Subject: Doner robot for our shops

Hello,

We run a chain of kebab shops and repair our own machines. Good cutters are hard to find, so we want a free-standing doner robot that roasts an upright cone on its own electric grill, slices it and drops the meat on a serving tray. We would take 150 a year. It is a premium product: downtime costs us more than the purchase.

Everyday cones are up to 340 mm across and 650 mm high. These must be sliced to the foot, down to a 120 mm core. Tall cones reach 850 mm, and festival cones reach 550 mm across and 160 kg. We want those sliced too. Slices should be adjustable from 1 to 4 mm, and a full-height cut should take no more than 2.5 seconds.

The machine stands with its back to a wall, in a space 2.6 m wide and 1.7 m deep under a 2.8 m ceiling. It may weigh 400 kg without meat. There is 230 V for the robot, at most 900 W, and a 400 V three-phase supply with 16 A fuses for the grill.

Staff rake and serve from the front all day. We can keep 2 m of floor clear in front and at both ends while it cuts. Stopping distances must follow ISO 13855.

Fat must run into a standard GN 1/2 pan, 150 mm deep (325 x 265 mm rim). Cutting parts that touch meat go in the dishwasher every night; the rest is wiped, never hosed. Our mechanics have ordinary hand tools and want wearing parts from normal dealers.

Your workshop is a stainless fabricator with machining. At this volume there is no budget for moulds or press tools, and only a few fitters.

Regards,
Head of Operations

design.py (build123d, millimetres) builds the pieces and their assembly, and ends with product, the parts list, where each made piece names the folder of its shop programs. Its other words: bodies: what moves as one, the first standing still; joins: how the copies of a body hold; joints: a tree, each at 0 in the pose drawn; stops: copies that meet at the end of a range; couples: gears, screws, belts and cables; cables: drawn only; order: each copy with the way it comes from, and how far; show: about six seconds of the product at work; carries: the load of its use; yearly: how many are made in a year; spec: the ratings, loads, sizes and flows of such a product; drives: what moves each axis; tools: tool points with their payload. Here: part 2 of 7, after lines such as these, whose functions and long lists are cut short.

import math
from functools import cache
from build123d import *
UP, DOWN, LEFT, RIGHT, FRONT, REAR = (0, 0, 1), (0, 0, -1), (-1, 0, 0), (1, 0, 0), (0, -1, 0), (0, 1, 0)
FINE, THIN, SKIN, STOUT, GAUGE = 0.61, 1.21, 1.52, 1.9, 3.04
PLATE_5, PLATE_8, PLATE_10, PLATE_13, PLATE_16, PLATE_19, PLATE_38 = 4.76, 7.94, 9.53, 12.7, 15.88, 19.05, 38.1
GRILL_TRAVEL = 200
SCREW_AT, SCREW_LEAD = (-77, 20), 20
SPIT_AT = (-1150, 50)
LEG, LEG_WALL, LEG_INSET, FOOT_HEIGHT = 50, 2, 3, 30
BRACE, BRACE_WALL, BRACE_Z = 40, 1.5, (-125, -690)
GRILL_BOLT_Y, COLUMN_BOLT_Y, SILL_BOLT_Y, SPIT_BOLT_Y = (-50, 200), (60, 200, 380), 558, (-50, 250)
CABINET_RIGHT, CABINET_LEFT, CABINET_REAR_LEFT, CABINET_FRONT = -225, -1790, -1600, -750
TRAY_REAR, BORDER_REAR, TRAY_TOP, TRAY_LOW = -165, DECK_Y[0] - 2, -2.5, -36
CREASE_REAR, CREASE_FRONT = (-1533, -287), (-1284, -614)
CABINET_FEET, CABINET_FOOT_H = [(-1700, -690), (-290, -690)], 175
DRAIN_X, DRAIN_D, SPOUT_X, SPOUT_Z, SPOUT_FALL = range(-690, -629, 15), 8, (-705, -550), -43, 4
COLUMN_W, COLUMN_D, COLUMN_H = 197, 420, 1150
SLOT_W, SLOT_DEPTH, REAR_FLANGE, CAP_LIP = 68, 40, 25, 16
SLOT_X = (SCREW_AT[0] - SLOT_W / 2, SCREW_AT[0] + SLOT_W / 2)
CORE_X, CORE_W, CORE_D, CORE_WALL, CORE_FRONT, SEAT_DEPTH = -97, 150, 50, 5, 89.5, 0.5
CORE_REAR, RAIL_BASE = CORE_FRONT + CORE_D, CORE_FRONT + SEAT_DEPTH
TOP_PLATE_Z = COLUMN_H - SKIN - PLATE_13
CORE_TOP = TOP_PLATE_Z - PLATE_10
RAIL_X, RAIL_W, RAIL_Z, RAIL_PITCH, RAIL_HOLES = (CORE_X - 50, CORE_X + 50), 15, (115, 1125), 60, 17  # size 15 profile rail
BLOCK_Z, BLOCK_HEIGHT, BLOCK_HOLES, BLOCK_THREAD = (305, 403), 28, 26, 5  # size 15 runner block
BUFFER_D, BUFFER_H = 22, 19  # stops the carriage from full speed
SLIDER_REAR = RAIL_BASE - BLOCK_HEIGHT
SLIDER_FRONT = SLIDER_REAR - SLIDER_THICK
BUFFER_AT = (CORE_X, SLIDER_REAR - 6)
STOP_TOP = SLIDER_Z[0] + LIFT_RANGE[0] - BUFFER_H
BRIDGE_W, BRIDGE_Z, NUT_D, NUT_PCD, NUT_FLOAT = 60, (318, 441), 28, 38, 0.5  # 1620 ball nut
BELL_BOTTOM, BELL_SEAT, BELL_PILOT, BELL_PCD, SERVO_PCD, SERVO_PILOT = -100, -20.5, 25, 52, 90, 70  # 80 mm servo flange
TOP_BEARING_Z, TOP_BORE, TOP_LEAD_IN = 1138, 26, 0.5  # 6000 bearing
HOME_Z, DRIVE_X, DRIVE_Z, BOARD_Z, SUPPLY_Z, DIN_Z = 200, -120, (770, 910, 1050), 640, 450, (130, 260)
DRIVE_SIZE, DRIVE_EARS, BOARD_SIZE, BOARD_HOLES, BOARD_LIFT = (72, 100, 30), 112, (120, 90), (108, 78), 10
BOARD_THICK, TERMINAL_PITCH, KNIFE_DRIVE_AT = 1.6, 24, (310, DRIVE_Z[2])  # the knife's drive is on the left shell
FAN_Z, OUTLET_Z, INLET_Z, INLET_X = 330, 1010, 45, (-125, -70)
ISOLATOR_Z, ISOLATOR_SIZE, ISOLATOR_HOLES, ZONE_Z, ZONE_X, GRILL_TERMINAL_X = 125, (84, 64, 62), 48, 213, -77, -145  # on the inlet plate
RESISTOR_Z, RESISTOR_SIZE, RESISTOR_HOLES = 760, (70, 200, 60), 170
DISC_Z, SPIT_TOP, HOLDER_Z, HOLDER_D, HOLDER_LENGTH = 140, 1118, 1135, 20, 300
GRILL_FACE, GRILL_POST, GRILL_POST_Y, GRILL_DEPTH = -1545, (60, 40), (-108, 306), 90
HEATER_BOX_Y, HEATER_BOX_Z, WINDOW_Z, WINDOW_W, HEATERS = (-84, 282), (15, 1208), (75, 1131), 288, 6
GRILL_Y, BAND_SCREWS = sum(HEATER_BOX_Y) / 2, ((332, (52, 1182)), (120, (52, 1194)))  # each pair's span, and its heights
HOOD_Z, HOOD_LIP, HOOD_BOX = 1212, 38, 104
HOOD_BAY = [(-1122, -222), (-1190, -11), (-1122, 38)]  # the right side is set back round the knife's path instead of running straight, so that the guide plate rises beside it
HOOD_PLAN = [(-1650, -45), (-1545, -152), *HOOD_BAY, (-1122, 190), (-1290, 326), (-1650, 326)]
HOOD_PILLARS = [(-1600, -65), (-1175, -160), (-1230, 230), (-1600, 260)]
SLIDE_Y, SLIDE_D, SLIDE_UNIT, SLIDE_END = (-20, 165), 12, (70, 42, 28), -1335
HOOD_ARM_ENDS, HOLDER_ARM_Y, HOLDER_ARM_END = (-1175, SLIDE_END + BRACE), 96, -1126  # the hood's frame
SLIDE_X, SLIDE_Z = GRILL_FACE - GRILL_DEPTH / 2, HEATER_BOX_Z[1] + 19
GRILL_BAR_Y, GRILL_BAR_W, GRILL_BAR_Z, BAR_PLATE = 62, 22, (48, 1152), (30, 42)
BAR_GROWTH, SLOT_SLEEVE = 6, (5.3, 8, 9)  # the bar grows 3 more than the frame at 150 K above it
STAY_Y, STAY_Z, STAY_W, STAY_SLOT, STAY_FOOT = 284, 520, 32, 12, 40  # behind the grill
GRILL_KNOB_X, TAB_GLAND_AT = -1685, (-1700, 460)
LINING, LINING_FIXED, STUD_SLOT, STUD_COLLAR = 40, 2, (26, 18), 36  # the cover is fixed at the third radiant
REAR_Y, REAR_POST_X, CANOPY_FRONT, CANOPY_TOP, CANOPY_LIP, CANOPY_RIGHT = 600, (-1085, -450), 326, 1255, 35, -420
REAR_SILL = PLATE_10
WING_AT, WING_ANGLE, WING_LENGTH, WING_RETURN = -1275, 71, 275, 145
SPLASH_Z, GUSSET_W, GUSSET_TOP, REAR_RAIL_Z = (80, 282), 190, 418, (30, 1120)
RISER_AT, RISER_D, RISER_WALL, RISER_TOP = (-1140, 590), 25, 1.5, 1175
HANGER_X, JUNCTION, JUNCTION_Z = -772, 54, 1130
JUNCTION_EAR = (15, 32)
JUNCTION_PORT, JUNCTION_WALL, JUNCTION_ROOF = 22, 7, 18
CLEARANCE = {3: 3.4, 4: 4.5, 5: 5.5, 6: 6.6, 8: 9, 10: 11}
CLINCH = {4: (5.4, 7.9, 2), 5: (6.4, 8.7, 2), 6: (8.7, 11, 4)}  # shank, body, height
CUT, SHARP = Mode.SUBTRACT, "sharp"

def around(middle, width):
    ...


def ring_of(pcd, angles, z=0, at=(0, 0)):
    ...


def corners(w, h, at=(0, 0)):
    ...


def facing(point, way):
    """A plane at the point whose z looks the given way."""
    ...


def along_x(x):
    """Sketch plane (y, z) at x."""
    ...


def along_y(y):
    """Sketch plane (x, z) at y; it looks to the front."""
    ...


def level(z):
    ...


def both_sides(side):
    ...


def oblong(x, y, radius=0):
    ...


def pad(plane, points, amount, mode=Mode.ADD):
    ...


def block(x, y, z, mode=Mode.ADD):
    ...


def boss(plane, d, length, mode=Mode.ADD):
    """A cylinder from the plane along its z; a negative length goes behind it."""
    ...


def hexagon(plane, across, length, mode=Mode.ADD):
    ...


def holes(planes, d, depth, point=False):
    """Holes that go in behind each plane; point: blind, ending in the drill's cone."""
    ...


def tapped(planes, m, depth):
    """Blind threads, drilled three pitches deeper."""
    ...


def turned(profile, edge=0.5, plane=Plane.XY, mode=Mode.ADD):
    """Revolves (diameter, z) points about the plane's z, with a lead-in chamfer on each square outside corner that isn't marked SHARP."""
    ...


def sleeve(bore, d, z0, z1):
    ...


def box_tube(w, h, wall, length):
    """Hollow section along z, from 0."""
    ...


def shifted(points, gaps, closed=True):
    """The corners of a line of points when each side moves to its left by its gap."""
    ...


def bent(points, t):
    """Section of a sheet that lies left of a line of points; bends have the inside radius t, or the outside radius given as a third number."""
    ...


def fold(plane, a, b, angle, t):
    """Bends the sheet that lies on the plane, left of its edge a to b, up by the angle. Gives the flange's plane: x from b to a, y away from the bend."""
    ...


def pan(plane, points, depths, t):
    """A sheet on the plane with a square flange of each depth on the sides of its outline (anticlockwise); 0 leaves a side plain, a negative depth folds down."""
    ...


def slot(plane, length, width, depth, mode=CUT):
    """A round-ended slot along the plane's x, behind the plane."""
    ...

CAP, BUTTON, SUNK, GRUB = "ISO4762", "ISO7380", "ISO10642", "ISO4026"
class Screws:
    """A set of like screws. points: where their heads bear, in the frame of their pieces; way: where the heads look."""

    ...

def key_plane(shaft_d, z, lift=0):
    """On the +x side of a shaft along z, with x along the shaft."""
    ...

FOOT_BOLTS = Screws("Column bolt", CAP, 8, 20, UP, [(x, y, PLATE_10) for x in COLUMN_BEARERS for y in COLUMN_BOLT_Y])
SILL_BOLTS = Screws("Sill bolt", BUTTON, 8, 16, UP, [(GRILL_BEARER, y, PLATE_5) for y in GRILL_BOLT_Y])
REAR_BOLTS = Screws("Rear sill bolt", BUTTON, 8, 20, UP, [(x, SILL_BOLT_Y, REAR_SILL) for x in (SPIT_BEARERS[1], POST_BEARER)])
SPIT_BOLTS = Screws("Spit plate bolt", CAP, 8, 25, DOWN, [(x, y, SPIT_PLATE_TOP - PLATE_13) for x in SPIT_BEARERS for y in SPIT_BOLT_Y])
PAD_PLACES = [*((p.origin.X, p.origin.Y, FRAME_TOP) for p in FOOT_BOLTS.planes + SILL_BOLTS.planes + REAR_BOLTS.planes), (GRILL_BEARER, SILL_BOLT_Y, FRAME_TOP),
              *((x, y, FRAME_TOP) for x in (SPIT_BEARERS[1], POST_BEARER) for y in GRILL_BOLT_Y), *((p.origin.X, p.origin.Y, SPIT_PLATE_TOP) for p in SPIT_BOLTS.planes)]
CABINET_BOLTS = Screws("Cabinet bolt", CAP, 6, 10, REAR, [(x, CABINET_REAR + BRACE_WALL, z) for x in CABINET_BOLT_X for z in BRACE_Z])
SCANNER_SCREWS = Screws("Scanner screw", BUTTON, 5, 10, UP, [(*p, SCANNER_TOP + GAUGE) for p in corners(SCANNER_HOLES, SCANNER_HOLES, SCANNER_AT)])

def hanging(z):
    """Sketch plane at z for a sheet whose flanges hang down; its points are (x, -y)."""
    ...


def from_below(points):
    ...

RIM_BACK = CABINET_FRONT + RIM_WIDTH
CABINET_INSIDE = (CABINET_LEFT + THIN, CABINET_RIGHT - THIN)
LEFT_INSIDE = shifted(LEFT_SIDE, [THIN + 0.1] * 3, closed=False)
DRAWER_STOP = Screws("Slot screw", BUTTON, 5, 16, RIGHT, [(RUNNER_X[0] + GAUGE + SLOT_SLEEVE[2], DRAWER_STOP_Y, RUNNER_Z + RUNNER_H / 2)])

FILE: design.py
def make_tray():
    """The middle facet falls to drain holes at the front rim; a wing rises from each crease to the cabinet's side. Welded tight to rim, sides and border."""
    front = RIM_BACK + 0.2
    fall = Vector(0, TRAY_REAR - front, TRAY_TOP - TRAY_LOW).normalized()
    facet = Plane((0, front, TRAY_LOW), x_dir=RIGHT, z_dir=Vector(RIGHT).cross(fall)).offset(-THIN)

    def on(plane, x, y):
        """Where the plumb line at x, y meets the plane, in the plane's coordinates."""
        o, n = plane.origin, plane.z_dir
        p = plane.to_local_coords(Vector(x, y, o.Z - (n.X * (x - o.X) + n.Y * (y - o.Y)) / n.Z))
        return p.X, p.Y

    plan = [on(facet, *p) for p in ((CREASE_FRONT[0], front), (CREASE_FRONT[1], front), (CREASE_REAR[1], TRAY_REAR), (CREASE_REAR[0], TRAY_REAR))]
    left, right = LEFT_INSIDE[2][0] + 0.1, CABINET_INSIDE[1] - 0.1
    rake = (LEFT_INSIDE[1][0] - LEFT_INSIDE[2][0]) / (LEFT_INSIDE[1][1] - LEFT_INSIDE[2][1])
    wings = [(plan[1], plan[2], 6, [(right, front), (right, TRAY_REAR)]),
             (plan[3], plan[0], 4, [(left + rake * (TRAY_REAR - LEFT_INSIDE[2][1]), TRAY_REAR), (left, LEFT_INSIDE[2][1]), (left, front)])]
    with BuildPart() as tray:
        pad(facet, plan, THIN)
        holes([facing(facet.from_local_coords((*on(facet, x, front + DRAIN_D), THIN)), facet.z_dir) for x in DRAIN_X], DRAIN_D, THIN)
        for a, b, angle, edge in wings:
            wing = fold(facet, a, b, angle, THIN)
            pad(wing, [(0, 0), (math.dist(a, b), 0), *(on(wing, *p) for p in edge)], THIN)
    return tray.part


def make_tray_border():
    """The level strip between the tray and the deck, to which it is sealed with silicone."""
    with BuildPart() as border:
        pad(level(TRAY_TOP - THIN), oblong((CABINET_REAR_LEFT + 8, CABINET_INSIDE[1]), (TRAY_REAR + 0.1, BORDER_REAR)), THIN)
    return border.part


def make_cabinet_foot():
    """Levelling foot, M10, from the floor."""
    with BuildPart() as foot:
        turned([(0, 0), (50, 0), (50, 6), (18, 16), (10, 16), (10, CABINET_FOOT_H), (0, CABINET_FOOT_H)], 0)
    return foot.part


# ---------------------------------------------------------------- grill and hood

GRILL_BACK, HOOD_FLOOR, HOOD_TOP = GRILL_FACE - GRILL_DEPTH, HOOD_Z + STOUT, HOOD_Z + HOOD_LIP + HOOD_BOX
HOOD_REAR, HOOD_FRONT = HOOD_PLAN[0][0], HOOD_BAY[0][0]
HOOD_FLANGED = [not (a in HOOD_BAY and b in HOOD_BAY) for a, b in zip(HOOD_PLAN, HOOD_PLAN[1:] + HOOD_PLAN[:1])]
BAY_WAY = (Vector(*HOOD_BAY[1]) - Vector(*HOOD_BAY[0])).normalized()
HEATER_PITCH = (WINDOW_Z[1] - WINDOW_Z[0]) / HEATERS
HEATER_Z = [WINDOW_Z[0] + (k + 0.5) * HEATER_PITCH for k in range(HEATERS)]
HEATER_SIZE, HEATER_STUDS, HEATER_STUD_D, HEATER_FACE = (WINDOW_W - 2, HEATER_PITCH - 2), 180, 16, GRILL_DEPTH - THIN - 14
SLIDE_START = HOOD_REAR + STOUT + GAUGE
SLIDE_HOLES, SLIDE_LENGTH, COLLAR_W = (50, 30.5), SLIDE_END - SLIDE_START, 12
PILLAR_LENGTH, HOLDER_BUSH = HOOD_TOP - THIN - HOOD_FLOOR, (44, 45, 33)
HOLDER_COLLAR, HOLDER_COLLAR_Z, HOLDER_LOCK_Z = (32, 14), HOOD_FLOOR + HOLDER_BUSH[1], HOOD_Z + 24
HOLDER_TRAVEL = HOOD_TOP - THIN - HOLDER_COLLAR_Z - HOLDER_COLLAR[1]
GRILL_CABLE_AT, GRILL_HANDLE = (190, 45), (sum(SLIDE_Y) / 2, 950, 160)  # the handle lies between the shafts, and near them
HOOD_ARM_Y, HOOD_ARM_Z = (GRILL_POST_Y[0], HOOD_PLAN[-1][1] - STOUT - BRACE / 2), HOOD_FLOOR + BRACE / 2
RIB_LINE = shifted([HOOD_PLAN[-1], *HOOD_PLAN[:2]], [STOUT] * 2, closed=False)  # the inner faces of the pan's rear flange and of the raked one
RAKE = (Vector(*RIB_LINE[2]) - Vector(*RIB_LINE[1])).normalized()
HOOD_MITRE = math.degrees(math.atan2(RAKE.X, -RAKE.Y))
FRONT_ARM_START = RIB_LINE[1][0] + (HOOD_ARM_Y[0] - RIB_LINE[1][1]) * RAKE.X / RAKE.Y - GAUGE / RAKE.Y
LINING_FACE, BAND_FACE, STAY_GRIP = GRILL_BACK + THIN + LINING, GRILL_FACE + THIN, STAY_Y - GAUGE
HEATER_SCREWS = Screws("Heater screw", BUTTON, 5, 10, LEFT, [(GRILL_BACK, y, z) for z in HEATER_Z for y in around(GRILL_Y, HEATER_STUDS)])
SLIDE_SCREWS = Screws("Slide screw", BUTTON, 5, 10, DOWN, [(*p, HEATER_BOX_Z[1] - THIN) for y in SLIDE_Y for p in corners(*SLIDE_HOLES, (SLIDE_X, y))])
SHAFT_SCREWS = [Screws("Shaft screw", BUTTON, 6, 12, way, [(x, y, SLIDE_Z) for y in SLIDE_Y]) for way, x in ((LEFT, HOOD_REAR), (RIGHT, SLIDE_END + BRACE_WALL))]
PILLAR_SCREWS = [Screws("Pillar screw", BUTTON, 5, 10, way, [(*p, z) for p in HOOD_PILLARS]) for way, z in ((DOWN, HOOD_Z), (UP, HOOD_TOP))]
BUSH_SCREWS = Screws("Bush screw", BUTTON, 4, 10, DOWN, ring_of(HOLDER_BUSH[2], (60, 180, 300), HOOD_Z, SPIT_AT))
LIP_SCREW = Screws("Trim screw", BUTTON, 4, 8, BAY_WAY.cross(Vector(UP)), [Vector(*HOOD_BAY[0], HOOD_Z + 13) + BAY_WAY * 18])
FRAME_SCREWS = Screws("Trim screw", BUTTON, 4, 8, RIGHT, [(BAND_FACE, y, z) for span, heights in BAND_SCREWS for z in heights for y in around(GRILL_Y, span)])
COLLAR_X = (SLIDE_X - SLIDE_UNIT[0] / 2 - COLLAR_W, SLIDE_X + SLIDE_UNIT[0] / 2 + GRILL_TRAVEL)
COLLAR_SCREWS = Screws("Collar screw", GRUB, 6, 6, UP, [(x + COLLAR_W / 2, y, SLIDE_Z + SLIDE_D / 2 + 6) for y in SLIDE_Y for x in COLLAR_X])
HOLDER_GRUB = Screws("Collar screw", GRUB, 6, 6, REAR, [(SPIT_AT[0], SPIT_AT[1] + HOLDER_COLLAR[0] / 2, HOLDER_COLLAR_Z + HOLDER_COLLAR[1] / 2)])
BAR_SCREWS = [Screws("Slot screw", BUTTON, 5, 16, RIGHT, [(BAND_FACE + grip + SKIN, GRILL_BAR_Y, z)]) for grip, z in zip((SLOT_SLEEVE[2], PLATE_8), GRILL_BAR_Z)]
GRILL_EARTH_AT = (GRILL_CABLE_AT[0] - 42, 55)
GRILL_EARTH = Screws("Earth screw", BUTTON, 5, 8, RIGHT, [(GRILL_BACK + THIN + 1, *GRILL_EARTH_AT)])
HANDLE_SCREWS = Screws("Handle screw", BUTTON, 5, 10, RIGHT, [(GRILL_BACK + THIN, GRILL_HANDLE[0], z) for z in around(*GRILL_HANDLE[1:])])
STAY_SCREWS = Screws("Handle screw", BUTTON, 5, 10, LEFT, [(GRILL_BACK - GAUGE, STAY_Y - 24, z) for z in around(STAY_Z, 18)])


def make_grill_sill():
    with BuildPart() as sill:
        pad(Plane.XY, oblong(around(GRILL_FACE - GRILL_POST[0] / 2, GRILL_POST[0] + 10), (GRILL_POST_Y[0] - GRILL_POST[1] / 2, GRILL_POST_Y[1] + GRILL_POST[1]), 3), PLATE_5)
        SILL_BOLTS.clear(PLATE_5)
    return sill.part


def make_grill_post():
    with BuildPart() as post:
        box_tube(*GRILL_POST, LEG_WALL, HOOD_Z - PLATE_5)
    return post.part


def make_hood_pan():
    """Its corners are welded, and it is stitched to the frame that lies in it."""
    with BuildPart() as hood:
        pan(level(HOOD_Z), HOOD_PLAN, [HOOD_LIP * flanged for flanged in HOOD_FLANGED], STOUT)
        for y in SLIDE_Y:
            pad(level(HOOD_Z), oblong((SLIDE_X - SLIDE_UNIT[0] / 2 - 5, SLIDE_X + SLIDE_UNIT[0] / 2 + 5 + GRILL_TRAVEL), around(y, SLIDE_UNIT[1] + 4), 4), STOUT, CUT)
        holes([facing((*SPIT_AT, HOOD_FLOOR), UP)], HOLDER_D + 1, STOUT)
        for screws in (SHAFT_SCREWS[0], PILLAR_SCREWS[0], BUSH_SCREWS):
            screws.clear(STOUT)
        holes([facing((HOOD_FRONT, SPIT_AT[1], HOLDER_LOCK_Z), RIGHT)], CLEARANCE[6], STOUT)
    return hood.part


def make_hood_cover():
    with BuildPart() as cover:
        pan(hanging(HOOD_TOP), from_below(HOOD_PLAN), [(HOOD_BOX - 1) * flanged for flanged in HOOD_FLANGED[-2::-1] + HOOD_FLANGED[-1:]], THIN)
        holes([facing((*SPIT_AT, HOOD_TOP), UP)], HOLDER_D + 1, THIN)
        PILLAR_SCREWS[1].clear(THIN)
        for k in range(8):  # flue slots
            slot(facing((GRILL_FACE + 40, GRILL_Y - 20 + (k - 3.5) * 36, HOOD_TOP), UP), 160, 10, THIN)
    return cover.part


def bay_wall(z0, z1, t):
    """Stands between the flanges on either side of the bay."""
    start, corner, end = (Vector(*p) for p in HOOD_BAY)
    start, end = (p + (corner - p).normalized() * 3 * t for p in (start, end))
    pad(level(z0), bent([(p.X, p.Y) for p in (start, corner, end)], t), z1 - z0)


def make_bay_lip():
    with BuildPart() as lip:
        bay_wall(HOOD_FLOOR, HOOD_Z + HOOD_LIP, STOUT)
        LIP_SCREW.clinch(0, STOUT)
    return lip.part


def make_bay_wall():
    with BuildPart() as wall:
        bay_wall(HOOD_TOP - HOOD_BOX + 1, HOOD_TOP - THIN, THIN)
    return wall.part


def make_front_hood_arm():
    """Stands over the front post, and butts on the rib's raked leg. Arms, cross tube and rib frame the hood, and carry the grill and the spit's holder."""
    with BuildPart() as arm:
        box_tube(BRACE, BRACE, BRACE_WALL, HOOD_ARM_ENDS[0] - FRONT_ARM_START + BRACE)
        split(bisect_by=level(BRACE).rotated((-HOOD_MITRE, 0, 0)))
    return arm.part


def make_rear_hood_arm():
    with BuildPart() as arm:
        box_tube(BRACE, BRACE, BRACE_WALL, HOOD_ARM_ENDS[1] - SLIDE_START)
    return arm.part


def make_holder_arm():
    with BuildPart() as arm:
        box_tube(BRACE, BRACE, BRACE_WALL, HOLDER_ARM_END - HOOD_ARM_ENDS[1])
    return arm.part


def make_hood_cross_tube():
    """Takes the front ends of the slide shafts."""
    start = HOOD_ARM_Y[0] + BRACE / 2
    with BuildPart() as tube:
        box_tube(BRACE, BRACE, BRACE_WALL, HOOD_ARM_Y[1] - BRACE / 2 - start)
        seats = [facing((-BRACE / 2, SLIDE_Z - HOOD_ARM_Z, y - start), LEFT) for y in SLIDE_Y]
        holes(seats, CLEARANCE[6], BRACE)
        holes(seats, 12, BRACE_WALL)  # lets the screw's head through
    return tube.part


def make_hood_rib():
    """Backs the pan's rear flange from arm to arm, and takes the rear ends of the slide shafts."""
    corner = Vector(*RIB_LINE[1])
    end = corner + RAKE * ((HOOD_ARM_Y[0] - BRACE / 2 - 6 - corner.Y) / RAKE.Y)
    with BuildPart() as rib:
        pad(level(HOOD_FLOOR + STOUT), bent([(corner.X, HOOD_ARM_Y[1] + BRACE / 2), (corner.X, corner.Y), (end.X, end.Y)], GAUGE), HOOD_LIP - 2 * STOUT)
        SHAFT_SCREWS[0].clear(GAUGE, STOUT)
    return rib.part


def make_hood_pillar():
    with BuildPart() as pillar:
        hexagon(Plane.XY, 12, PILLAR_LENGTH)
        tapped([facing((0, 0, 0), DOWN), level(PILLAR_LENGTH)], 5, 10)
    return pillar.part


def make_holder_bush():
    d, height, pcd = HOLDER_BUSH
    with BuildPart() as bush:
        turned(sleeve(HOLDER_D + 0.1, d, 0, height))
        tapped([facing(p, DOWN) for p in ring_of(pcd, (60, 180, 300))], 4, 10)
        holes([facing((d / 2, 0, HOLDER_LOCK_Z - HOOD_FLOOR), RIGHT)], 6, d / 2)
    return bush.part


def make_holder_pin():
    """Takes the spit's tip; lifted to change the spit, and locked by a thumb screw. Its collar keeps it in the hood."""
    with BuildPart() as pin:
        boss(Plane.XY, HOLDER_D, HOLDER_LENGTH)
        holes([facing((0, 0, 0), DOWN)], 12, 22, point=True)
    return pin.part


def make_holder_collar():
    d, width = HOLDER_COLLAR
    with BuildPart() as collar:
        turned(sleeve(HOLDER_D, d, 0, width), 0)
        holes([facing((0, d / 2, width / 2), REAR)], 6, d / 2)
    return collar.part


def make_holder_lock():
    """Knurled thumb screw DIN 653 M6 x 20, from its tip."""
    with BuildPart() as screw:
        turned([(0, 0), (6, 0), (6, 20), (24, 20), (24, 25), (0, 25)])
        holes([facing(p, UP) for p in ring_of(24.6, range(0, 360, 15), 25)], 1.6, 5)
    return screw.part


def make_slide_shaft():
    with BuildPart() as shaft:
        boss(Plane.XY, SLIDE_D, SLIDE_LENGTH)
        tapped([facing((0, 0, 0), DOWN), level(SLIDE_LENGTH)], 6, 12)
    return shaft.part


def make_slide_collar():
    with BuildPart() as collar:
        turned(sleeve(SLIDE_D, 22, 0, COLLAR_W), 0, along_x(0))
        holes([facing((COLLAR_W / 2, 0, 11), UP)], 6, 11)
    return collar.part


def make_slide_unit():
    """Long linear ball bearing in its block, for a 12 mm shaft."""
    length, width, height = SLIDE_UNIT
    with BuildPart() as unit:
        block(around(0, length), around(0, width), (0, height + 4))
        holes([facing((length / 2, 0, SLIDE_Z - HEATER_BOX_Z[1]), RIGHT)], SLIDE_D + 0.06, length)
        holes([facing((*p, 0), DOWN) for p in corners(*SLIDE_HOLES)], 5, 12)
    return unit.part


def make_heater_frame():
    with BuildPart() as frame:
        pan(Plane((GRILL_FACE, 0, 0), x_dir=UP, z_dir=LEFT), oblong(HEATER_BOX_Z, HEATER_BOX_Y), [GRILL_DEPTH] * 4, THIN)
        pad(along_x(GRILL_FACE - THIN), oblong(around(GRILL_Y, WINDOW_W), WINDOW_Z), THIN, CUT)
        SLIDE_SCREWS.clear(THIN)
        holes([facing((GRILL_FACE, GRILL_BAR_Y, z), RIGHT) for z in GRILL_BAR_Z], CLINCH[5][0], THIN)
        FRAME_SCREWS.clinch(THIN, THIN)
    return frame.part


def heater_band(z):
    with BuildPart() as band:
        pad(along_x(GRILL_FACE), oblong(HEATER_BOX_Y, z, 2), THIN)
        FRAME_SCREWS.clear(THIN)
        holes([facing((BAND_FACE, GRILL_BAR_Y, at), RIGHT) for at in GRILL_BAR_Z], CLEARANCE[5], THIN)
    return band.part


def make_top_band():
    return heater_band((WINDOW_Z[1], HEATER_BOX_Z[1]))

def make_bottom_band():
    return heater_band((HEATER_BOX_Z[0], WINDOW_Z[0]))


def make_heater_back():
    with BuildPart() as back:
        pad(along_x(GRILL_BACK), oblong(*((a + THIN + 0.1, b - THIN - 0.1) for a, b in (HEATER_BOX_Y, HEATER_BOX_Z)), 2), THIN)
        HEATER_SCREWS.clear(THIN)
        HANDLE_SCREWS.clear(THIN)
        STAY_SCREWS.clinch(GAUGE, THIN)
        GRILL_EARTH.clinch(1, THIN)
        holes([facing((GRILL_BACK, *GRILL_CABLE_AT), LEFT)], 20.5, THIN)
    return back.part


def lining_outline(inset):
    return oblong(around(GRILL_Y, WINDOW_W - 2 * inset), (WINDOW_Z[0] + inset, WINDOW_Z[1] - inset))


def make_heater_lining():
    """Hangs on the radiants' studs, and keeps their heat off the back sheet and its handle."""
    with BuildPart() as lining:
        pad(along_x(GRILL_BACK + THIN), lining_outline(2.5), LINING)
        holes(HEATER_SCREWS.below(THIN), HEATER_STUD_D, LINING)
        holes(HANDLE_SCREWS.below(-4), 12, 4)
    return lining.part


def make_lining_cover():
    """Shuts the board's face and edges in; its corners are welded. It grows 6 in the heat, so all but one pair of its holes are slots, which the radiants' collars cover."""
    face, (length, width) = LINING_FACE + FINE, STUD_SLOT
    with BuildPart() as cover:
        pan(Plane((face, 0, 0), x_dir=UP, z_dir=LEFT), [(z, y) for y, z, _ in lining_outline(1)[::-1]], [LINING + FINE] * 4, FINE)
        for k, z in enumerate(HEATER_Z):
            for y in around(GRILL_Y, HEATER_STUDS):
                seat = Plane((face, y, z), x_dir=UP, z_dir=RIGHT)
                holes([seat], width, FINE) if k == LINING_FIXED else slot(seat, length, width, FINE)
    return cover.part


def make_heater():
    """Ceramic radiant on two studs; z from the back sheet toward the meat."""
    w, h = HEATER_SIZE
    with BuildPart() as heater:
        block(around(0, w), around(0, h - 14), (HEATER_FACE - 32, HEATER_FACE))
        for x in around(0, HEATER_STUDS):
            boss(facing((x, 0, 0), UP), HEATER_STUD_D, HEATER_FACE - 32)
            boss(facing((x, 0, LINING + FINE), UP), STUD_COLLAR, HEATER_FACE - 32 - LINING - FINE)
        holes([facing((x, 0, 0), DOWN) for x in around(0, HEATER_STUDS)], 5, 12)
    return heater.part


def make_heater_mesh():
    w, h = HEATER_SIZE
    with BuildPart() as mesh:
        openings = [place * Wire.make_rect(9.4, 9.4) for place in GridLocations(12, 12, 23, 13)]
        extrude(level(HEATER_FACE) * Face(Wire.make_rect(w, h), openings), 2, dir=UP, clean=False)
    return mesh.part


def make_grill_bar():
    """Clamped at its top; its foot slides on a sleeve as it grows."""
    (low, high), d = GRILL_BAR_Z, SLOT_SLEEVE[1] + 0.5
    with BuildPart() as bar:
        pad(along_x(BAND_FACE), oblong(around(GRILL_BAR_Y, GRILL_BAR_W), (low - BAR_PLATE[1] / 2, HEATER_BOX_Z[1] - 8), 3), PLATE_8)
        BAR_SCREWS[1].clear(PLATE_8, SKIN)
        slot(Plane((BAND_FACE + PLATE_8, GRILL_BAR_Y, low + BAR_GROWTH / 2 - 1), x_dir=UP, z_dir=RIGHT), d + BAR_GROWTH + 2, d, PLATE_8)
    return bar.part


def make_bar_plate():
    with BuildPart() as plate:
        pad(along_x(-SKIN), oblong(*(around(0, size) for size in BAR_PLATE), 2), SKIN)
        holes([along_x(0)], CLEARANCE[5], SKIN)
    return plate.part


def make_clamp_tab():
    """On the back of the rear post. The star knob clamps the stay to it, and holds the grill where it is set; its gland takes the pull of the cable's loop."""
    post, (x, z) = GRILL_FACE - GRILL_POST[0], TAB_GLAND_AT
    with BuildPart() as tab:
        pad(level(z - 25), bent([(x - 25, STAY_Y), (post, STAY_Y), (post, STAY_Y + 36)], GAUGE), STAY_Z + STAY_W / 2 + 8 - z + 25)
        fillet(tab.edges().filter_by(Axis.Y).group_by(Axis.X)[0], 8)
        holes([facing((GRILL_KNOB_X, STAY_Y, STAY_Z), FRONT)], CLINCH[6][0], GAUGE)
        holes([facing((x, STAY_Y, z), FRONT)], 20.5, GAUGE)
    return tab.part


def make_clamp_rail():
    """A stay on the grill's back. It guides nothing: its slot leaves the knob's stud 3 up and down, and the slots in its foot set it against the tab."""
    track = (GRILL_KNOB_X - GRILL_TRAVEL - STAY_SLOT, GRILL_KNOB_X + STAY_SLOT)
    with BuildPart() as rail:
        pad(level(STAY_Z - STAY_W / 2), bent([(GRILL_BACK, STAY_Y - STAY_FOOT), (GRILL_BACK, STAY_Y), (track[0] - 12, STAY_Y)], GAUGE), STAY_W)
        fillet(rail.edges().filter_by(Axis.Y).group_by(Axis.X)[0], 12)
        slot(Plane((sum(track) / 2, STAY_Y, STAY_Z), x_dir=RIGHT, z_dir=REAR), track[1] - track[0], STAY_SLOT, GAUGE)
        for seat in STAY_SCREWS.planes:
            slot(Plane(seat.origin, x_dir=REAR, z_dir=LEFT), 11.5, CLEARANCE[5], GAUGE)
    return rail.part


def make_star_knob():
    """M6 x 16, from the face of its steel hub."""
    with BuildPart() as knob:
        turned([(0, -16), (6, -16), (6, 0), (22, 0), (22, 18), (50, 21), (50, 32), (0, 32)], 0)
        holes([facing(p, UP) for p in ring_of(60, range(0, 360, 72), 32)], 18, 14)
    return knob.part


def make_grill_handle():
    """Heatproof bow handle."""
    span = GRILL_HANDLE[2]
    with BuildPart() as handle:
        with BuildLine(Plane.XZ) as path:
            FilletPolyline((-span / 2, 0), (-span / 2, 40), (span / 2, 40), (span / 2, 0), radius=18)
        sweep(Face(Wire.make_circle(7, Plane((-span / 2, 0, 0)))), path.wire())
        holes([facing((x, 0, 0), DOWN) for x in around(0, span)], 5, 12)
    return handle.part


# ---------------------------------------------------------------- rear frame, top beam and conduit hanger

POST_FRONT, POST_REAR, POST_SPAN = REAR_Y - LEG / 2, REAR_Y + LEG / 2, REAR_POST_X[1] - REAR_POST_X[0] - LEG
CANOPY_REAR = POST_REAR + 2 * SKIN
WING_END = ring_of(2 * WING_LENGTH, [WING_ANGLE], at=(WING_AT, CANOPY_FRONT))[0][:2]
HANGER_SIZE, HANGER_Z = (32, 26), CANOPY_TOP - CANOPY_LIP
HANGER_Y = CANOPY_FRONT - HANGER_SIZE[1] / 2
STEM_LENGTH = HANGER_Z - JUNCTION_Z - JUNCTION
RIVET_NUT = 7
SPLASH_X = (REAR_POST_X[0] + LEG / 2, REAR_POST_X[1] - LEG / 2)
HANGER_SCREWS = Screws("Hanger screw", CAP, 4, 30, FRONT, [(x, CANOPY_FRONT - HANGER_SIZE[1], HANGER_Z + 16) for x in around(HANGER_X, 20)])
BEAM_SCREWS = Screws("Trim screw", BUTTON, 4, 8, FRONT, [(HANGER_X + x, CANOPY_FRONT, HANGER_Z + 14) for x in (-44, -26, 28)])
CORNER_SCREW = Screws("Trim screw", BUTTON, 4, 8, FRONT, [(REAR_POST_X[0] + GUSSET_W - 9, POST_FRONT - SKIN, GUSSET_TOP - 15)])
HANGER_BOLT = Screws("Hanger bolt", CAP, 8, 80, UP, [(HANGER_X, HANGER_Y, CANOPY_TOP)])
SPLASH_SCREWS = Screws("Splash screw", BUTTON, 5, 10, FRONT, [(x, POST_FRONT - SKIN, z) for x in (REAR_POST_X[0] + 14, REAR_POST_X[1]) for z in (SPLASH_Z[0] + 25, SPLASH_Z[1] - 25)])
GUSSET_SCREWS = Screws("Splash screw", BUTTON, 5, 10, FRONT, [(REAR_POST_X[0] + 14, POST_FRONT - SKIN, z) for z in (SPLASH_Z[1] + 25, GUSSET_TOP - 25)])
RAIL_PLUG_AT = 49
RAIL_PLUGS = Screws("Splash screw", BUTTON, 5, 10, FRONT, [(SPLASH_X[0] + RAIL_PLUG_AT, REAR_Y - BRACE / 2, z) for z in REAR_RAIL_Z])
POST_PLUG = Screws("Splash screw", BUTTON, 5, 10, FRONT, [(REAR_POST_X[0] - 14, POST_FRONT, 36)])
WING = Pos(WING_AT, CANOPY_FRONT, 1207) * Rot(0, 0, WING_ANGLE)
WING_SCREWS = Screws("Trim screw", BUTTON, 4, 8, FRONT, [(x, 0, 0) for x in (85, 108, 160, 216)], WING)
JUNCTION_AT = Pos(HANGER_X, HANGER_Y, JUNCTION_Z)
LID_FACE = -JUNCTION / 2 - PLATE_5
LID_SCREWS = Screws("Junction screw", BUTTON, 3, 10, FRONT, [(x, LID_FACE, z) for x, z in corners(38, 44, (0, JUNCTION / 2))], JUNCTION_AT)
LID_PLUG = Screws("Junction plug", BUTTON, 8, 10, FRONT, [(0, LID_FACE, JUNCTION_PORT + 3)], JUNCTION_AT)
EAR_PLUG = Screws("Small plug", BUTTON, 3, 4, FRONT, [(-JUNCTION / 2 - 5, LID_FACE, JUNCTION_PORT)], JUNCTION_AT)


def make_rear_sill():
    with BuildPart() as sill:
        pad(Plane.XY, oblong((RISER_AT[0] - 30, REAR_POST_X[1] + 35), (SILL_BOLT_Y - 25, POST_REAR + 8), 5), REAR_SILL)
        REAR_BOLTS.clear(REAR_SILL)
        holes([facing((*RISER_AT, REAR_SILL), UP)], RISER_D - 2 * RISER_WALL, REAR_SILL)
    return sill.part


def rear_post(x):
    with BuildPart() as post:
        box_tube(LEG, LEG, LEG_WALL, CANOPY_TOP - SKIN - REAR_SILL)
        seats = SPLASH_SCREWS.below(SKIN) + GUSSET_SCREWS.below(SKIN) + POST_PLUG.planes
        holes([facing(p.origin - Vector(x, REAR_Y, REAR_SILL), FRONT) for p in seats if abs(p.origin.X - x) < LEG], RIVET_NUT, LEG_WALL)
    return post.part


def make_rear_post_left():
    return rear_post(REAR_POST_X[0])


def make_rear_post_right():
    return rear_post(REAR_POST_X[1])


def make_rear_rail():
    with BuildPart() as rail:
        box_tube(BRACE, BRACE, BRACE_WALL, POST_SPAN)
        holes([facing((0, -BRACE / 2, RAIL_PLUG_AT), FRONT)], RIVET_NUT, BRACE_WALL)
    return rail.part


def make_top_beam():
    left = WING_AT + (CANOPY_REAR - CANOPY_FRONT) / math.tan(math.radians(WING_ANGLE))
    with BuildPart() as beam:
        pan(hanging(CANOPY_TOP), from_below([(WING_AT, CANOPY_FRONT), (CANOPY_RIGHT, CANOPY_FRONT), (CANOPY_RIGHT, CANOPY_REAR), (left, CANOPY_REAR)]), [CANOPY_LIP] * 4, SKIN)
        HANGER_SCREWS.clinch(HANGER_SIZE[1], SKIN)
        BEAM_SCREWS.clinch(0, SKIN)
    return beam.part


def make_shield_wing():
    with BuildPart() as wing:
        pad(level(PLATE_8), bent([(WING_AT - WING_RETURN, CANOPY_FRONT), (WING_AT, CANOPY_FRONT), WING_END], SKIN), HOOD_Z + HOOD_LIP - PLATE_8)
        holes([Plane(WING * seat.location) for seat in WING_SCREWS.planes], CLEARANCE[4], SKIN)
    return wing.part


def make_wing_batten():
    """Stiffens the wing from behind."""
    with BuildPart() as batten:
        pad(along_y(SKIN + PLATE_5), oblong((60, WING_LENGTH - 30), around(0, 22), 4), PLATE_5)
        WING_SCREWS.tap_through(SKIN, PLATE_5)
    return batten.part


def make_riser():
    """Carries the arm's harness from under the deck to the top beam."""
    with BuildPart() as riser:
        turned(sleeve(RISER_D - 2 * RISER_WALL, RISER_D, 0, RISER_TOP - REAR_SILL), 0)
    return riser.part


def make_riser_lug():
    x, y = RISER_AT
    with BuildPart() as lug:
        pad(level(RISER_TOP - 20), [(x - 30, y - 26, 22), (REAR_POST_X[0] - LEG / 2, y - 26), (REAR_POST_X[0] - LEG / 2, y + 30), (x - 30, y + 30, 22)], GAUGE)
        holes([facing((x, y, RISER_TOP), UP)], RISER_D + 0.3, 40)
    return lug.part


def make_splash_panel():
    with BuildPart() as panel:
        section = [(POST_FRONT - SKIN, SPLASH_Z[1]), (POST_FRONT - SKIN, SPLASH_Z[0]), (POST_FRONT + 24, SPLASH_Z[0] - 22)]
        pad(along_x(REAR_POST_X[0]), bent(section, SKIN), POST_SPAN + LEG + 15)
        for x in REAR_POST_X:
            block(around(x, LEG + 2), (0, POST_REAR), (0, SPLASH_Z[0] + 3), CUT)
        SPLASH_SCREWS.clear(SKIN)
    return panel.part


def make_splash_gusset():
    with BuildPart() as gusset:
        pad(along_y(POST_FRONT), oblong((REAR_POST_X[0], REAR_POST_X[0] + GUSSET_W), (SPLASH_Z[1] + 2, GUSSET_TOP), 4), SKIN)
        GUSSET_SCREWS.clear(SKIN)
        CORNER_SCREW.clinch(0, SKIN)
    return gusset.part


def make_hanger_block():
    with BuildPart() as hanger:
        block(around(HANGER_X, HANGER_SIZE[0]), around(HANGER_Y, HANGER_SIZE[1]), (HANGER_Z, CANOPY_TOP))
        HANGER_BOLT.clear(CANOPY_LIP)
        HANGER_SCREWS.clear(HANGER_SIZE[1])
    return hanger.part


def make_hanger_stem():
    with BuildPart() as stem:
        turned(sleeve(CLEARANCE[8], 24, 0, STEM_LENGTH))
    return stem.part


def make_junction():
    """The harness comes in by a gland at the back and loses its sheath; its cores part in the chamber, and leave below and to the right, by M16 x 1.5 ports."""
    half = JUNCTION / 2
    ports = [facing((0, 0, 0), DOWN), facing((half, 0, JUNCTION_PORT), RIGHT), facing((0, half, JUNCTION_PORT), REAR)]
    with BuildPart() as junction:
        pad(Plane.XY, oblong(around(0, JUNCTION), around(0, JUNCTION), 4), JUNCTION)
        pad(along_y(half - JUNCTION_WALL), oblong(around(0, JUNCTION - 2 * JUNCTION_WALL), (JUNCTION_WALL, JUNCTION - JUNCTION_ROOF), 7), JUNCTION, CUT)
        holes(ports, 16, JUNCTION_WALL + 1)
        tapped([level(JUNCTION)], 8, 11)
        LID_SCREWS.tap(PLATE_5)
    return junction.part


def make_junction_lid():
    (left, right), (reach, high) = around(0, JUNCTION - 6), JUNCTION_EAR
    with BuildPart() as lid:
        pad(along_y(-JUNCTION / 2), [(left - reach, 0, 3), (right, 0, 3), (right, JUNCTION, 3), (left, JUNCTION, 3), (left, high, 2), (left - reach, high, 8)], PLATE_5)
        LID_SCREWS.clear(PLATE_5)
        LID_PLUG.tap_through(0, PLATE_5)
        EAR_PLUG.tap_through(0, PLATE_5)
    return lid.part


# ---------------------------------------------------------------- column and lift

COLUMN_MID, SHELL_TOP, RAIL_TOP = -COLUMN_W / 2, COLUMN_H - SKIN, RAIL_BASE - RAIL_W
RAIL_HOLE_Z = [sum(RAIL_Z) / 2 + (k - (RAIL_HOLES - 1) / 2) * RAIL_PITCH for k in range(RAIL_HOLES)]
STOP_BLOCK, DOOR_X, DOOR_FOOT, DOOR_GAP = (70, 43, 25), (1 - COLUMN_W, -1), 262, 0.5
FAN_HOLES, DIN_LENGTH, SUPPLY_SIZE, SUPPLY_EARS = 105, 146, (100, 200, 50), 214
RAIL_SCREWS = Screws("Rail screw", CAP, 4, 16, FRONT, [(x, RAIL_TOP + 5.3, z) for x in RAIL_X for z in RAIL_HOLE_Z])
BLOCK_SCREWS = Screws("Block screw", SUNK, 4, 16, FRONT, [(x, SLIDER_FRONT, z) for rail in RAIL_X for mid in BLOCK_Z for x, z in corners(BLOCK_HOLES, BLOCK_HOLES, (rail, mid))])
STOP_SCREWS = Screws("Stop screw", CAP, 5, 50, FRONT, [(x, CORE_FRONT - STOP_BLOCK[1], STOP_TOP - STOP_BLOCK[2] / 2) for span in (24, 52) for x in around(CORE_X, span)])
HOME_SCREWS = Screws("Switch screw", CAP, 4, 30, FRONT, [(CORE_X, SLIDER_REAR + 7, z) for z in around(HOME_Z, 30)])
BELL_SCREWS = Screws("Bell screw", CAP, 5, 20, UP, ring_of(BELL_PCD, (0, 90, 180), PLATE_10, SCREW_AT))
SERVO_SCREWS = Screws("Servo screw", CAP, 6, 20, DOWN, ring_of(SERVO_PCD, (45, 135, 225, 315), BELL_BOTTOM - 10, SCREW_AT))
NUT_SCREWS = Screws("Nut screw", CAP, 5, 20, DOWN, ring_of(NUT_PCD, (45, 135, 225, 315), BRIDGE_Z[0] - 10, SCREW_AT))
COUPLING_Z, SCREW_END, SCREW_KEY, SERVO_KEY = (-90, -40), -58, (3, 14, 1.8), (6, 12)  # DIN 6885 A: width, length, sunk; width, top
SCREW_KEY_Z = (SCREW_END + COUPLING_Z[1]) / 2
COUPLING_SCREWS = Screws("Coupling screw", GRUB, 5, 8, REAR, [(SCREW_AT[0], SCREW_AT[1] + flat + 8, z) for flat, z in ((4.5, COUPLING_Z[1] - 9), (8.5, COUPLING_Z[0] + 9))])
TOP_SUNK = 6.5
TOP_SCREWS = Screws("Top plate screw", CAP, 6, 16, UP, [(x, CORE_FRONT + CORE_D / 2, SHELL_TOP - TOP_SUNK) for x in around(CORE_X, 100)])
CAP_SCREWS = Screws("Cap screw", BUTTON, 6, 12, UP, [(x, 70, COLUMN_H) for x in around(CORE_X, 110)])
SHELL_SCREWS = Screws("Shell screw", BUTTON, 4, 12, LEFT, [(-COLUMN_W, y, PLATE_10 / 2) for y in (120, 330)])
DOOR_SCREWS = Screws("Door screw", BUTTON, 4, 8, REAR, [(x, COLUMN_D + SKIN, z) for x in around(COLUMN_MID, COLUMN_W - 28) for z in (25, DOOR_FOOT - 25, DOOR_FOOT + 30, 620, 1100)])
RESISTOR_SCREWS = Screws("Door screw", BUTTON, 4, 8, REAR, [(COLUMN_MID, COLUMN_D + SKIN, z) for z in around(RESISTOR_Z, RESISTOR_HOLES)])
FAN_SCREWS = Screws("Fan screw", CAP, 4, 20, REAR, [(x, COLUMN_D + SKIN + 10, z) for x, z in corners(FAN_HOLES, FAN_HOLES, (COLUMN_MID, FAN_Z))])
OUTLET_SCREWS = Screws("Fan screw", CAP, 4, 20, REAR, [(x, COLUMN_D + SKIN + 10, z) for x, z in corners(FAN_HOLES, FAN_HOLES, (COLUMN_MID, OUTLET_Z))])
DRIVE_SCREWS = Screws("Drive screw", BUTTON, 4, 8, REAR, [(DRIVE_X, CORE_REAR + 2, z) for mid in DRIVE_Z for z in around(mid, DRIVE_EARS)])
KNIFE_DRIVE_SCREWS = Screws("Shell drive screw", BUTTON, 4, 10, LEFT, [(-COLUMN_W, KNIFE_DRIVE_AT[0], z) for z in around(KNIFE_DRIVE_AT[1], DRIVE_EARS)])
SUPPLY_SCREWS = Screws("Supply screw", BUTTON, 4, 8, REAR, [(x, CORE_REAR + 2, z) for x, z in corners(70, SUPPLY_EARS, (DRIVE_X + 5, SUPPLY_Z))])
DIN_SCREWS = Screws("DIN rail screw", BUTTON, 4, 8, REAR, [(x, CORE_REAR + 1, z) for z in DIN_Z for x in around(CORE_X, 110)])
ZONE_RAIL_SCREWS = Screws("DIN rail screw", BUTTON, 4, 8, REAR, [(x, COLUMN_D + SKIN, ZONE_Z) for x in around(COLUMN_MID, 110)])
ISOLATOR_SCREWS = Screws("Main switch screw", CAP, 4, 16, REAR, [(x, COLUMN_D + SKIN + 6, z) for x, z in corners(ISOLATOR_HOLES, ISOLATOR_HOLES, (COLUMN_MID, ISOLATOR_Z))])
BOARD_SCREWS = Screws("Board screw", BUTTON, 3, 6, REAR, [(x, CORE_REAR + BOARD_LIFT + BOARD_THICK, z) for x, z in corners(*BOARD_HOLES, (CORE_X, BOARD_Z))])
HOME_CABLE_AT, HOME_CABLE_HOLE, EARTH_AT = (CORE_X + 28, HOME_Z - 4), 9, (-125, 40)
EARTH_SCREW = Screws("Earth screw", BUTTON, 5, 8, REAR, [(EARTH_AT[0], CORE_REAR + 1, EARTH_AT[1])])


# The foot's pilot and the lid's threads are cut after welding, from the rail seats. The ball nut and the top plate float on their screws,
# and are tightened with the carriage at their own end of the stroke
def make_column_foot():
    x0, x1 = SLOT_X[0] + 1, SLOT_X[1] - 1
    left, right, front, rear = SKIN - COLUMN_W, -SKIN - 0.5, SLOT_DEPTH + 2, COLUMN_D - 3
    with BuildPart() as foot:
        pad(Plane.XY, [(x0, 0, 2), (x1, 0, 2), (x1, front, 1), (right, front, 3), (right, rear, 3), (left, rear, 3), (left, front, 3), (x0, front, 1)], PLATE_10)
        pad(Plane.XY, oblong(around(COLUMN_MID, 110), (CORE_REAR + 30, rear - 35), 20), PLATE_10, CUT)
        holes([facing((CORE_X, CORE_FRONT + CORE_D / 2, PLATE_10), UP)], 12, PLATE_10)  # vents the core
        holes([facing((*SCREW_AT, PLATE_10), UP)], BELL_PILOT, PLATE_10)
        FOOT_BOLTS.clear(PLATE_10)
        BELL_SCREWS.clear(PLATE_10)
        SHELL_SCREWS.tap(SKIN)
    return foot.part


def make_column_core():
    """Carries the rails in milled seats on its front, and the electrics on its back."""
    y = CORE_FRONT + CORE_D / 2
    with BuildPart() as core:
        pad(level(PLATE_10), oblong(around(CORE_X, CORE_W), around(y, CORE_D), 1.5 * CORE_WALL), CORE_TOP - PLATE_10)
        pad(level(PLATE_10), oblong(around(CORE_X, CORE_W - 2 * CORE_WALL), around(y, CORE_D - 2 * CORE_WALL), 0.5 * CORE_WALL), CORE_TOP - PLATE_10, CUT)
        for x in RAIL_X:
            block(around(x, RAIL_W + 1), (CORE_FRONT, RAIL_BASE), (PLATE_10, CORE_TOP), CUT)
        for screws, face in ((RAIL_SCREWS, CORE_FRONT), (STOP_SCREWS, CORE_FRONT), (HOME_SCREWS, CORE_FRONT), (DRIVE_SCREWS, CORE_REAR), (SUPPLY_SCREWS, CORE_REAR), (DIN_SCREWS, CORE_REAR), (BOARD_SCREWS, CORE_REAR),
                             (EARTH_SCREW, CORE_REAR)):
            screws.tap_through(abs(screws.planes[0].origin.Y - face), CORE_WALL)
        holes([facing((HOME_CABLE_AT[0], CORE_FRONT, HOME_CABLE_AT[1]), FRONT)], HOME_CABLE_HOLE, CORE_D)
    return core.part


def make_core_lid():
    with BuildPart() as lid:
        pad(level(CORE_TOP), oblong(around(CORE_X, CORE_W + 10), (RAIL_BASE + 1, CORE_REAR + 6), 4), PLATE_10)
        TOP_SCREWS.tap_through(PLATE_13 - TOP_SUNK, PLATE_10)
    return lid.part


def baffle(side):
    """Closes the gap between core and shell, with a bead of silicone, and so parts the open slot from the switchgear."""
    root, plate, step, top = CORE_X + side * (CORE_W / 2 - 14), CORE_X + side * (CORE_W / 2 + 5.5), TOP_PLATE_Z - 0.5, SHELL_TOP - 2
    edge = COLUMN_MID + side * (COLUMN_W / 2 - SKIN - 0.5)
    pad(along_y(CORE_FRONT), [(root, PLATE_10), (edge, PLATE_10), (edge, top), (plate, top), (plate, step), (root, step)][::side], SKIN)


def make_left_baffle():
    with BuildPart() as strip:
        baffle(-1)
    return strip.part


def make_right_baffle():
    with BuildPart() as strip:
        baffle(1)
        for z in BOX_SCREW_Z:
            block((CORE_X + CORE_W / 2 - 0.3, 0), (0, CORE_FRONT), around(z, PLATE_13 + 0.6), CUT)
    return strip.part

def make_top_plate():
    x0, x1 = SLOT_X[0] + 1, SLOT_X[1] - 1
    (left, right), front = around(CORE_X, CORE_W + 10), SLOT_DEPTH + 2
    with BuildPart() as plate:
        pad(level(TOP_PLATE_Z), [(x0, 1, 2), (x1, 1, 2), (x1, front, 1), (right, front, 4), (right, CORE_REAR, 4), (left, CORE_REAR, 4), (left, front, 4), (x0, front, 1)], PLATE_13)
        holes([facing((*SCREW_AT, SHELL_TOP), UP)], TOP_BORE, PLATE_13)  # H7: slips over the screw's 6000 bearing, which rises in it as the screw warms
        chamfer(plate.edges(Select.LAST).filter_by(GeomType.CIRCLE).sort_by(Axis.Z)[0], TOP_LEAD_IN)
        holes([facing((*BUFFER_AT, SHELL_TOP), UP)], 6, PLATE_13)
        holes(TOP_SCREWS.below(-TOP_SUNK), 11, TOP_SUNK)
        TOP_SCREWS.clear(PLATE_13)
        CAP_SCREWS.tap_through(SKIN, PLATE_13)
    return plate.part


def make_stop_block():
    w, d, h = STOP_BLOCK
    with BuildPart() as stop:
        block(around(CORE_X, w), (CORE_FRONT - d, CORE_FRONT), (STOP_TOP - h, STOP_TOP))
        STOP_SCREWS.clear(d)
        tapped([facing((*BUFFER_AT, STOP_TOP), UP)], 6, 12)
    return stop.part


def make_buffer():
    with BuildPart() as buffer:
        turned([(0, -10), (6, -10), (6, 0), (BUFFER_D, 0), (BUFFER_D, BUFFER_H), (0, BUFFER_H)], 0)
    return buffer.part


def rail_section(play):
    half, waist = RAIL_W / 2 + play, RAIL_W / 2 - 1.5 + play
    side = [(half, RAIL_BASE), (half, RAIL_TOP + 9), (waist, RAIL_TOP + 7.5), (waist, RAIL_TOP + 5), (half, RAIL_TOP + 3.5), (half, RAIL_TOP - play)]
    return both_sides(side)


def make_rail():
    with BuildPart() as rail:
        pad(level(RAIL_Z[0]), rail_section(0), RAIL_Z[1] - RAIL_Z[0])
        seats = [facing((0, RAIL_TOP, z), FRONT) for z in RAIL_HOLE_Z]
        holes(seats, 4.5, RAIL_W)
        holes(seats, 7.5, 5.3)
    return rail.part


def make_rail_block():
    with BuildPart() as runner:
        block(around(0, 34), (SLIDER_REAR, RAIL_BASE - 4.3), around(0, 61.4))
        pad(level(-35), rail_section(0.05), 70, CUT)
        holes([facing((x, SLIDER_REAR, z), FRONT) for x, z in corners(BLOCK_HOLES, BLOCK_HOLES)], 4, BLOCK_THREAD)
    return runner.part


def make_home_switch():
    with BuildPart() as switch:
        block(around(CORE_X, 26), (SLIDER_REAR + 2, CORE_FRONT), around(HOME_Z, 40))
        holes(HOME_SCREWS.below(-5), 7.5, 5)
        HOME_SCREWS.clear(CORE_FRONT - SLIDER_REAR)
    return switch.part


def make_ball_screw():
    start, end, step = BELL_SEAT + 16, TOP_BEARING_Z - 8, SCREW_LEAD / 4
    grooves = [p for k in range(3, int((end - start) / step)) for p in ((16, start + k * step), (13.6, start + (k + 0.3) * step), (16, start + (k + 0.6) * step))]
    with BuildPart() as screw:
        turned([(0, SCREW_END), (10, SCREW_END), (10, -31), (12, -31), (12, start), (16, start), *grooves, (16, end), (14, end), (14, TOP_BEARING_Z), (10, TOP_BEARING_Z), (10, TOP_BEARING_Z + 9), (0, TOP_BEARING_Z + 9)], 0)
        block((-5, 5), (4.5, 6), (SCREW_END, COUPLING_Z[1]), CUT)
        slot(key_plane(10, SCREW_KEY_Z), SCREW_KEY[1], SCREW_KEY[0], SCREW_KEY[2])
    return screw.part


def make_ball_nut():
    with BuildPart() as nut:
        turned([(16.2, -10), (48, -10), (48, 0), (NUT_D, 0), (NUT_D, 45), (16.2, 45)], 0)
        for y in (20, -30):
            block((-30, 30), (y, y + 10), (-10, 0), CUT)
        holes([facing(p, UP) for p in ring_of(NUT_PCD, (45, 135, 225, 315))], CLEARANCE[5], 10)
    return nut.part


def make_screw_locknut():
    with BuildPart() as nut:
        turned([(12, 0), (16.5, 0), (16.5, -1), (22, -1), (22, -8), (12, -8)], 0)
    return nut.part


def make_lift_bell():
    """Holds the screw's pair of 7001 bearings, and the motor in line below them."""
    top, flange = -SKIN, BELL_BOTTOM + 12
    with BuildPart() as bell:
        turned([(28, top), (70, top), (70, flange), (104, flange), (104, BELL_BOTTOM), (SERVO_PILOT, BELL_BOTTOM), (SERVO_PILOT, BELL_BOTTOM + 4), (56, BELL_BOTTOM + 4),
                (56, BELL_SEAT - 4), (24, BELL_SEAT - 4, SHARP), (24, BELL_SEAT), (28, BELL_SEAT)])
        tapped([facing(p, UP) for p in ring_of(BELL_PCD, (0, 90, 180), top)], 5, 11)
        holes([facing(p, UP) for p in ring_of(SERVO_PCD, (45, 135, 225, 315), flange)], 6, 12)
        holes([facing((0, 35, p.origin.Z), REAR) for p in COUPLING_SCREWS.planes], 10, 10)
    return bell.part


def make_bearing_cap():
    """Clamps the outer rings, and centres the bell in the column's foot."""
    with BuildPart() as cap:
        turned([(20, BELL_SEAT + 16), (27.96, BELL_SEAT + 16), (27.96, 0), (BELL_PILOT - 0.04, 0), (BELL_PILOT - 0.04, 7), (20, 7)], 0.3)
    return cap.part


def make_coupling():
    """Keys carry the torque, and so the carriage's weight; the set screws only keep the hubs in place."""
    low, high = COUPLING_Z
    with BuildPart() as coupling:
        turned([(19, low), (40, low), (40, high), (10, high), (10, high - 19), (0, high - 19), (0, low + 26), (19, low + 26)])
        block((0, 6.4), around(0, SCREW_KEY[0]), (high - 19, high), CUT)
        block((0, SERVO_KEY[1] + 0.3), around(0, SERVO_KEY[0]), (low, low + 26), CUT)
        holes([facing((0, 20, p.origin.Z), REAR) for p in COUPLING_SCREWS.planes], 5, 20)
    return coupling.part


def servo_section(size, corner):
    half = size / 2
    return [(half, corner - half), (half, half - corner), (half - corner, half), (corner - half, half), (-half, half - corner), (-half, corner - half), (corner - half, -half), (half - corner, -half)]


def make_lift_motor():
    """From its flange; the shaft points to +z."""
    with BuildPart() as motor:
        pad(level(-10), oblong(around(0, 80), around(0, 80), 6), 10)
        pad(level(-95), servo_section(80, 26), 85)
        boss(Plane.XY, SERVO_PILOT, 3)
        holes([level(3)], 19.2, 98)
        holes([level(-14)], 42, 68)
        holes([facing(p, UP) for p in ring_of(SERVO_PCD, (45, 135, 225, 315))], CLEARANCE[6], 10)
    return motor.part


def make_lift_rotor():
    with BuildPart() as rotor:
        turned([(0, 35), (19, 35), (19, -15), (41, -15), (41, -81), (19, -81), (19, -122), (8, -122), (8, -140), (0, -140)], 0)
        block((-10, 10), (8.5, 10), (8, 35), CUT)
        block((0, SERVO_KEY[1]), around(0, SERVO_KEY[0]), (11, 33))
    return rotor.part


def make_lift_brake():
    with BuildPart() as brake:
        pad(level(-125), servo_section(80, 26), 30)
        holes([level(-95)], 19.2, 30)
    return brake.part


def make_lift_encoder():
    with BuildPart() as encoder:
        turned([(8.2, -125), (66, -125), (66, -150), (0, -150), (0, -142), (8.2, -142)], 0)
    return encoder.part
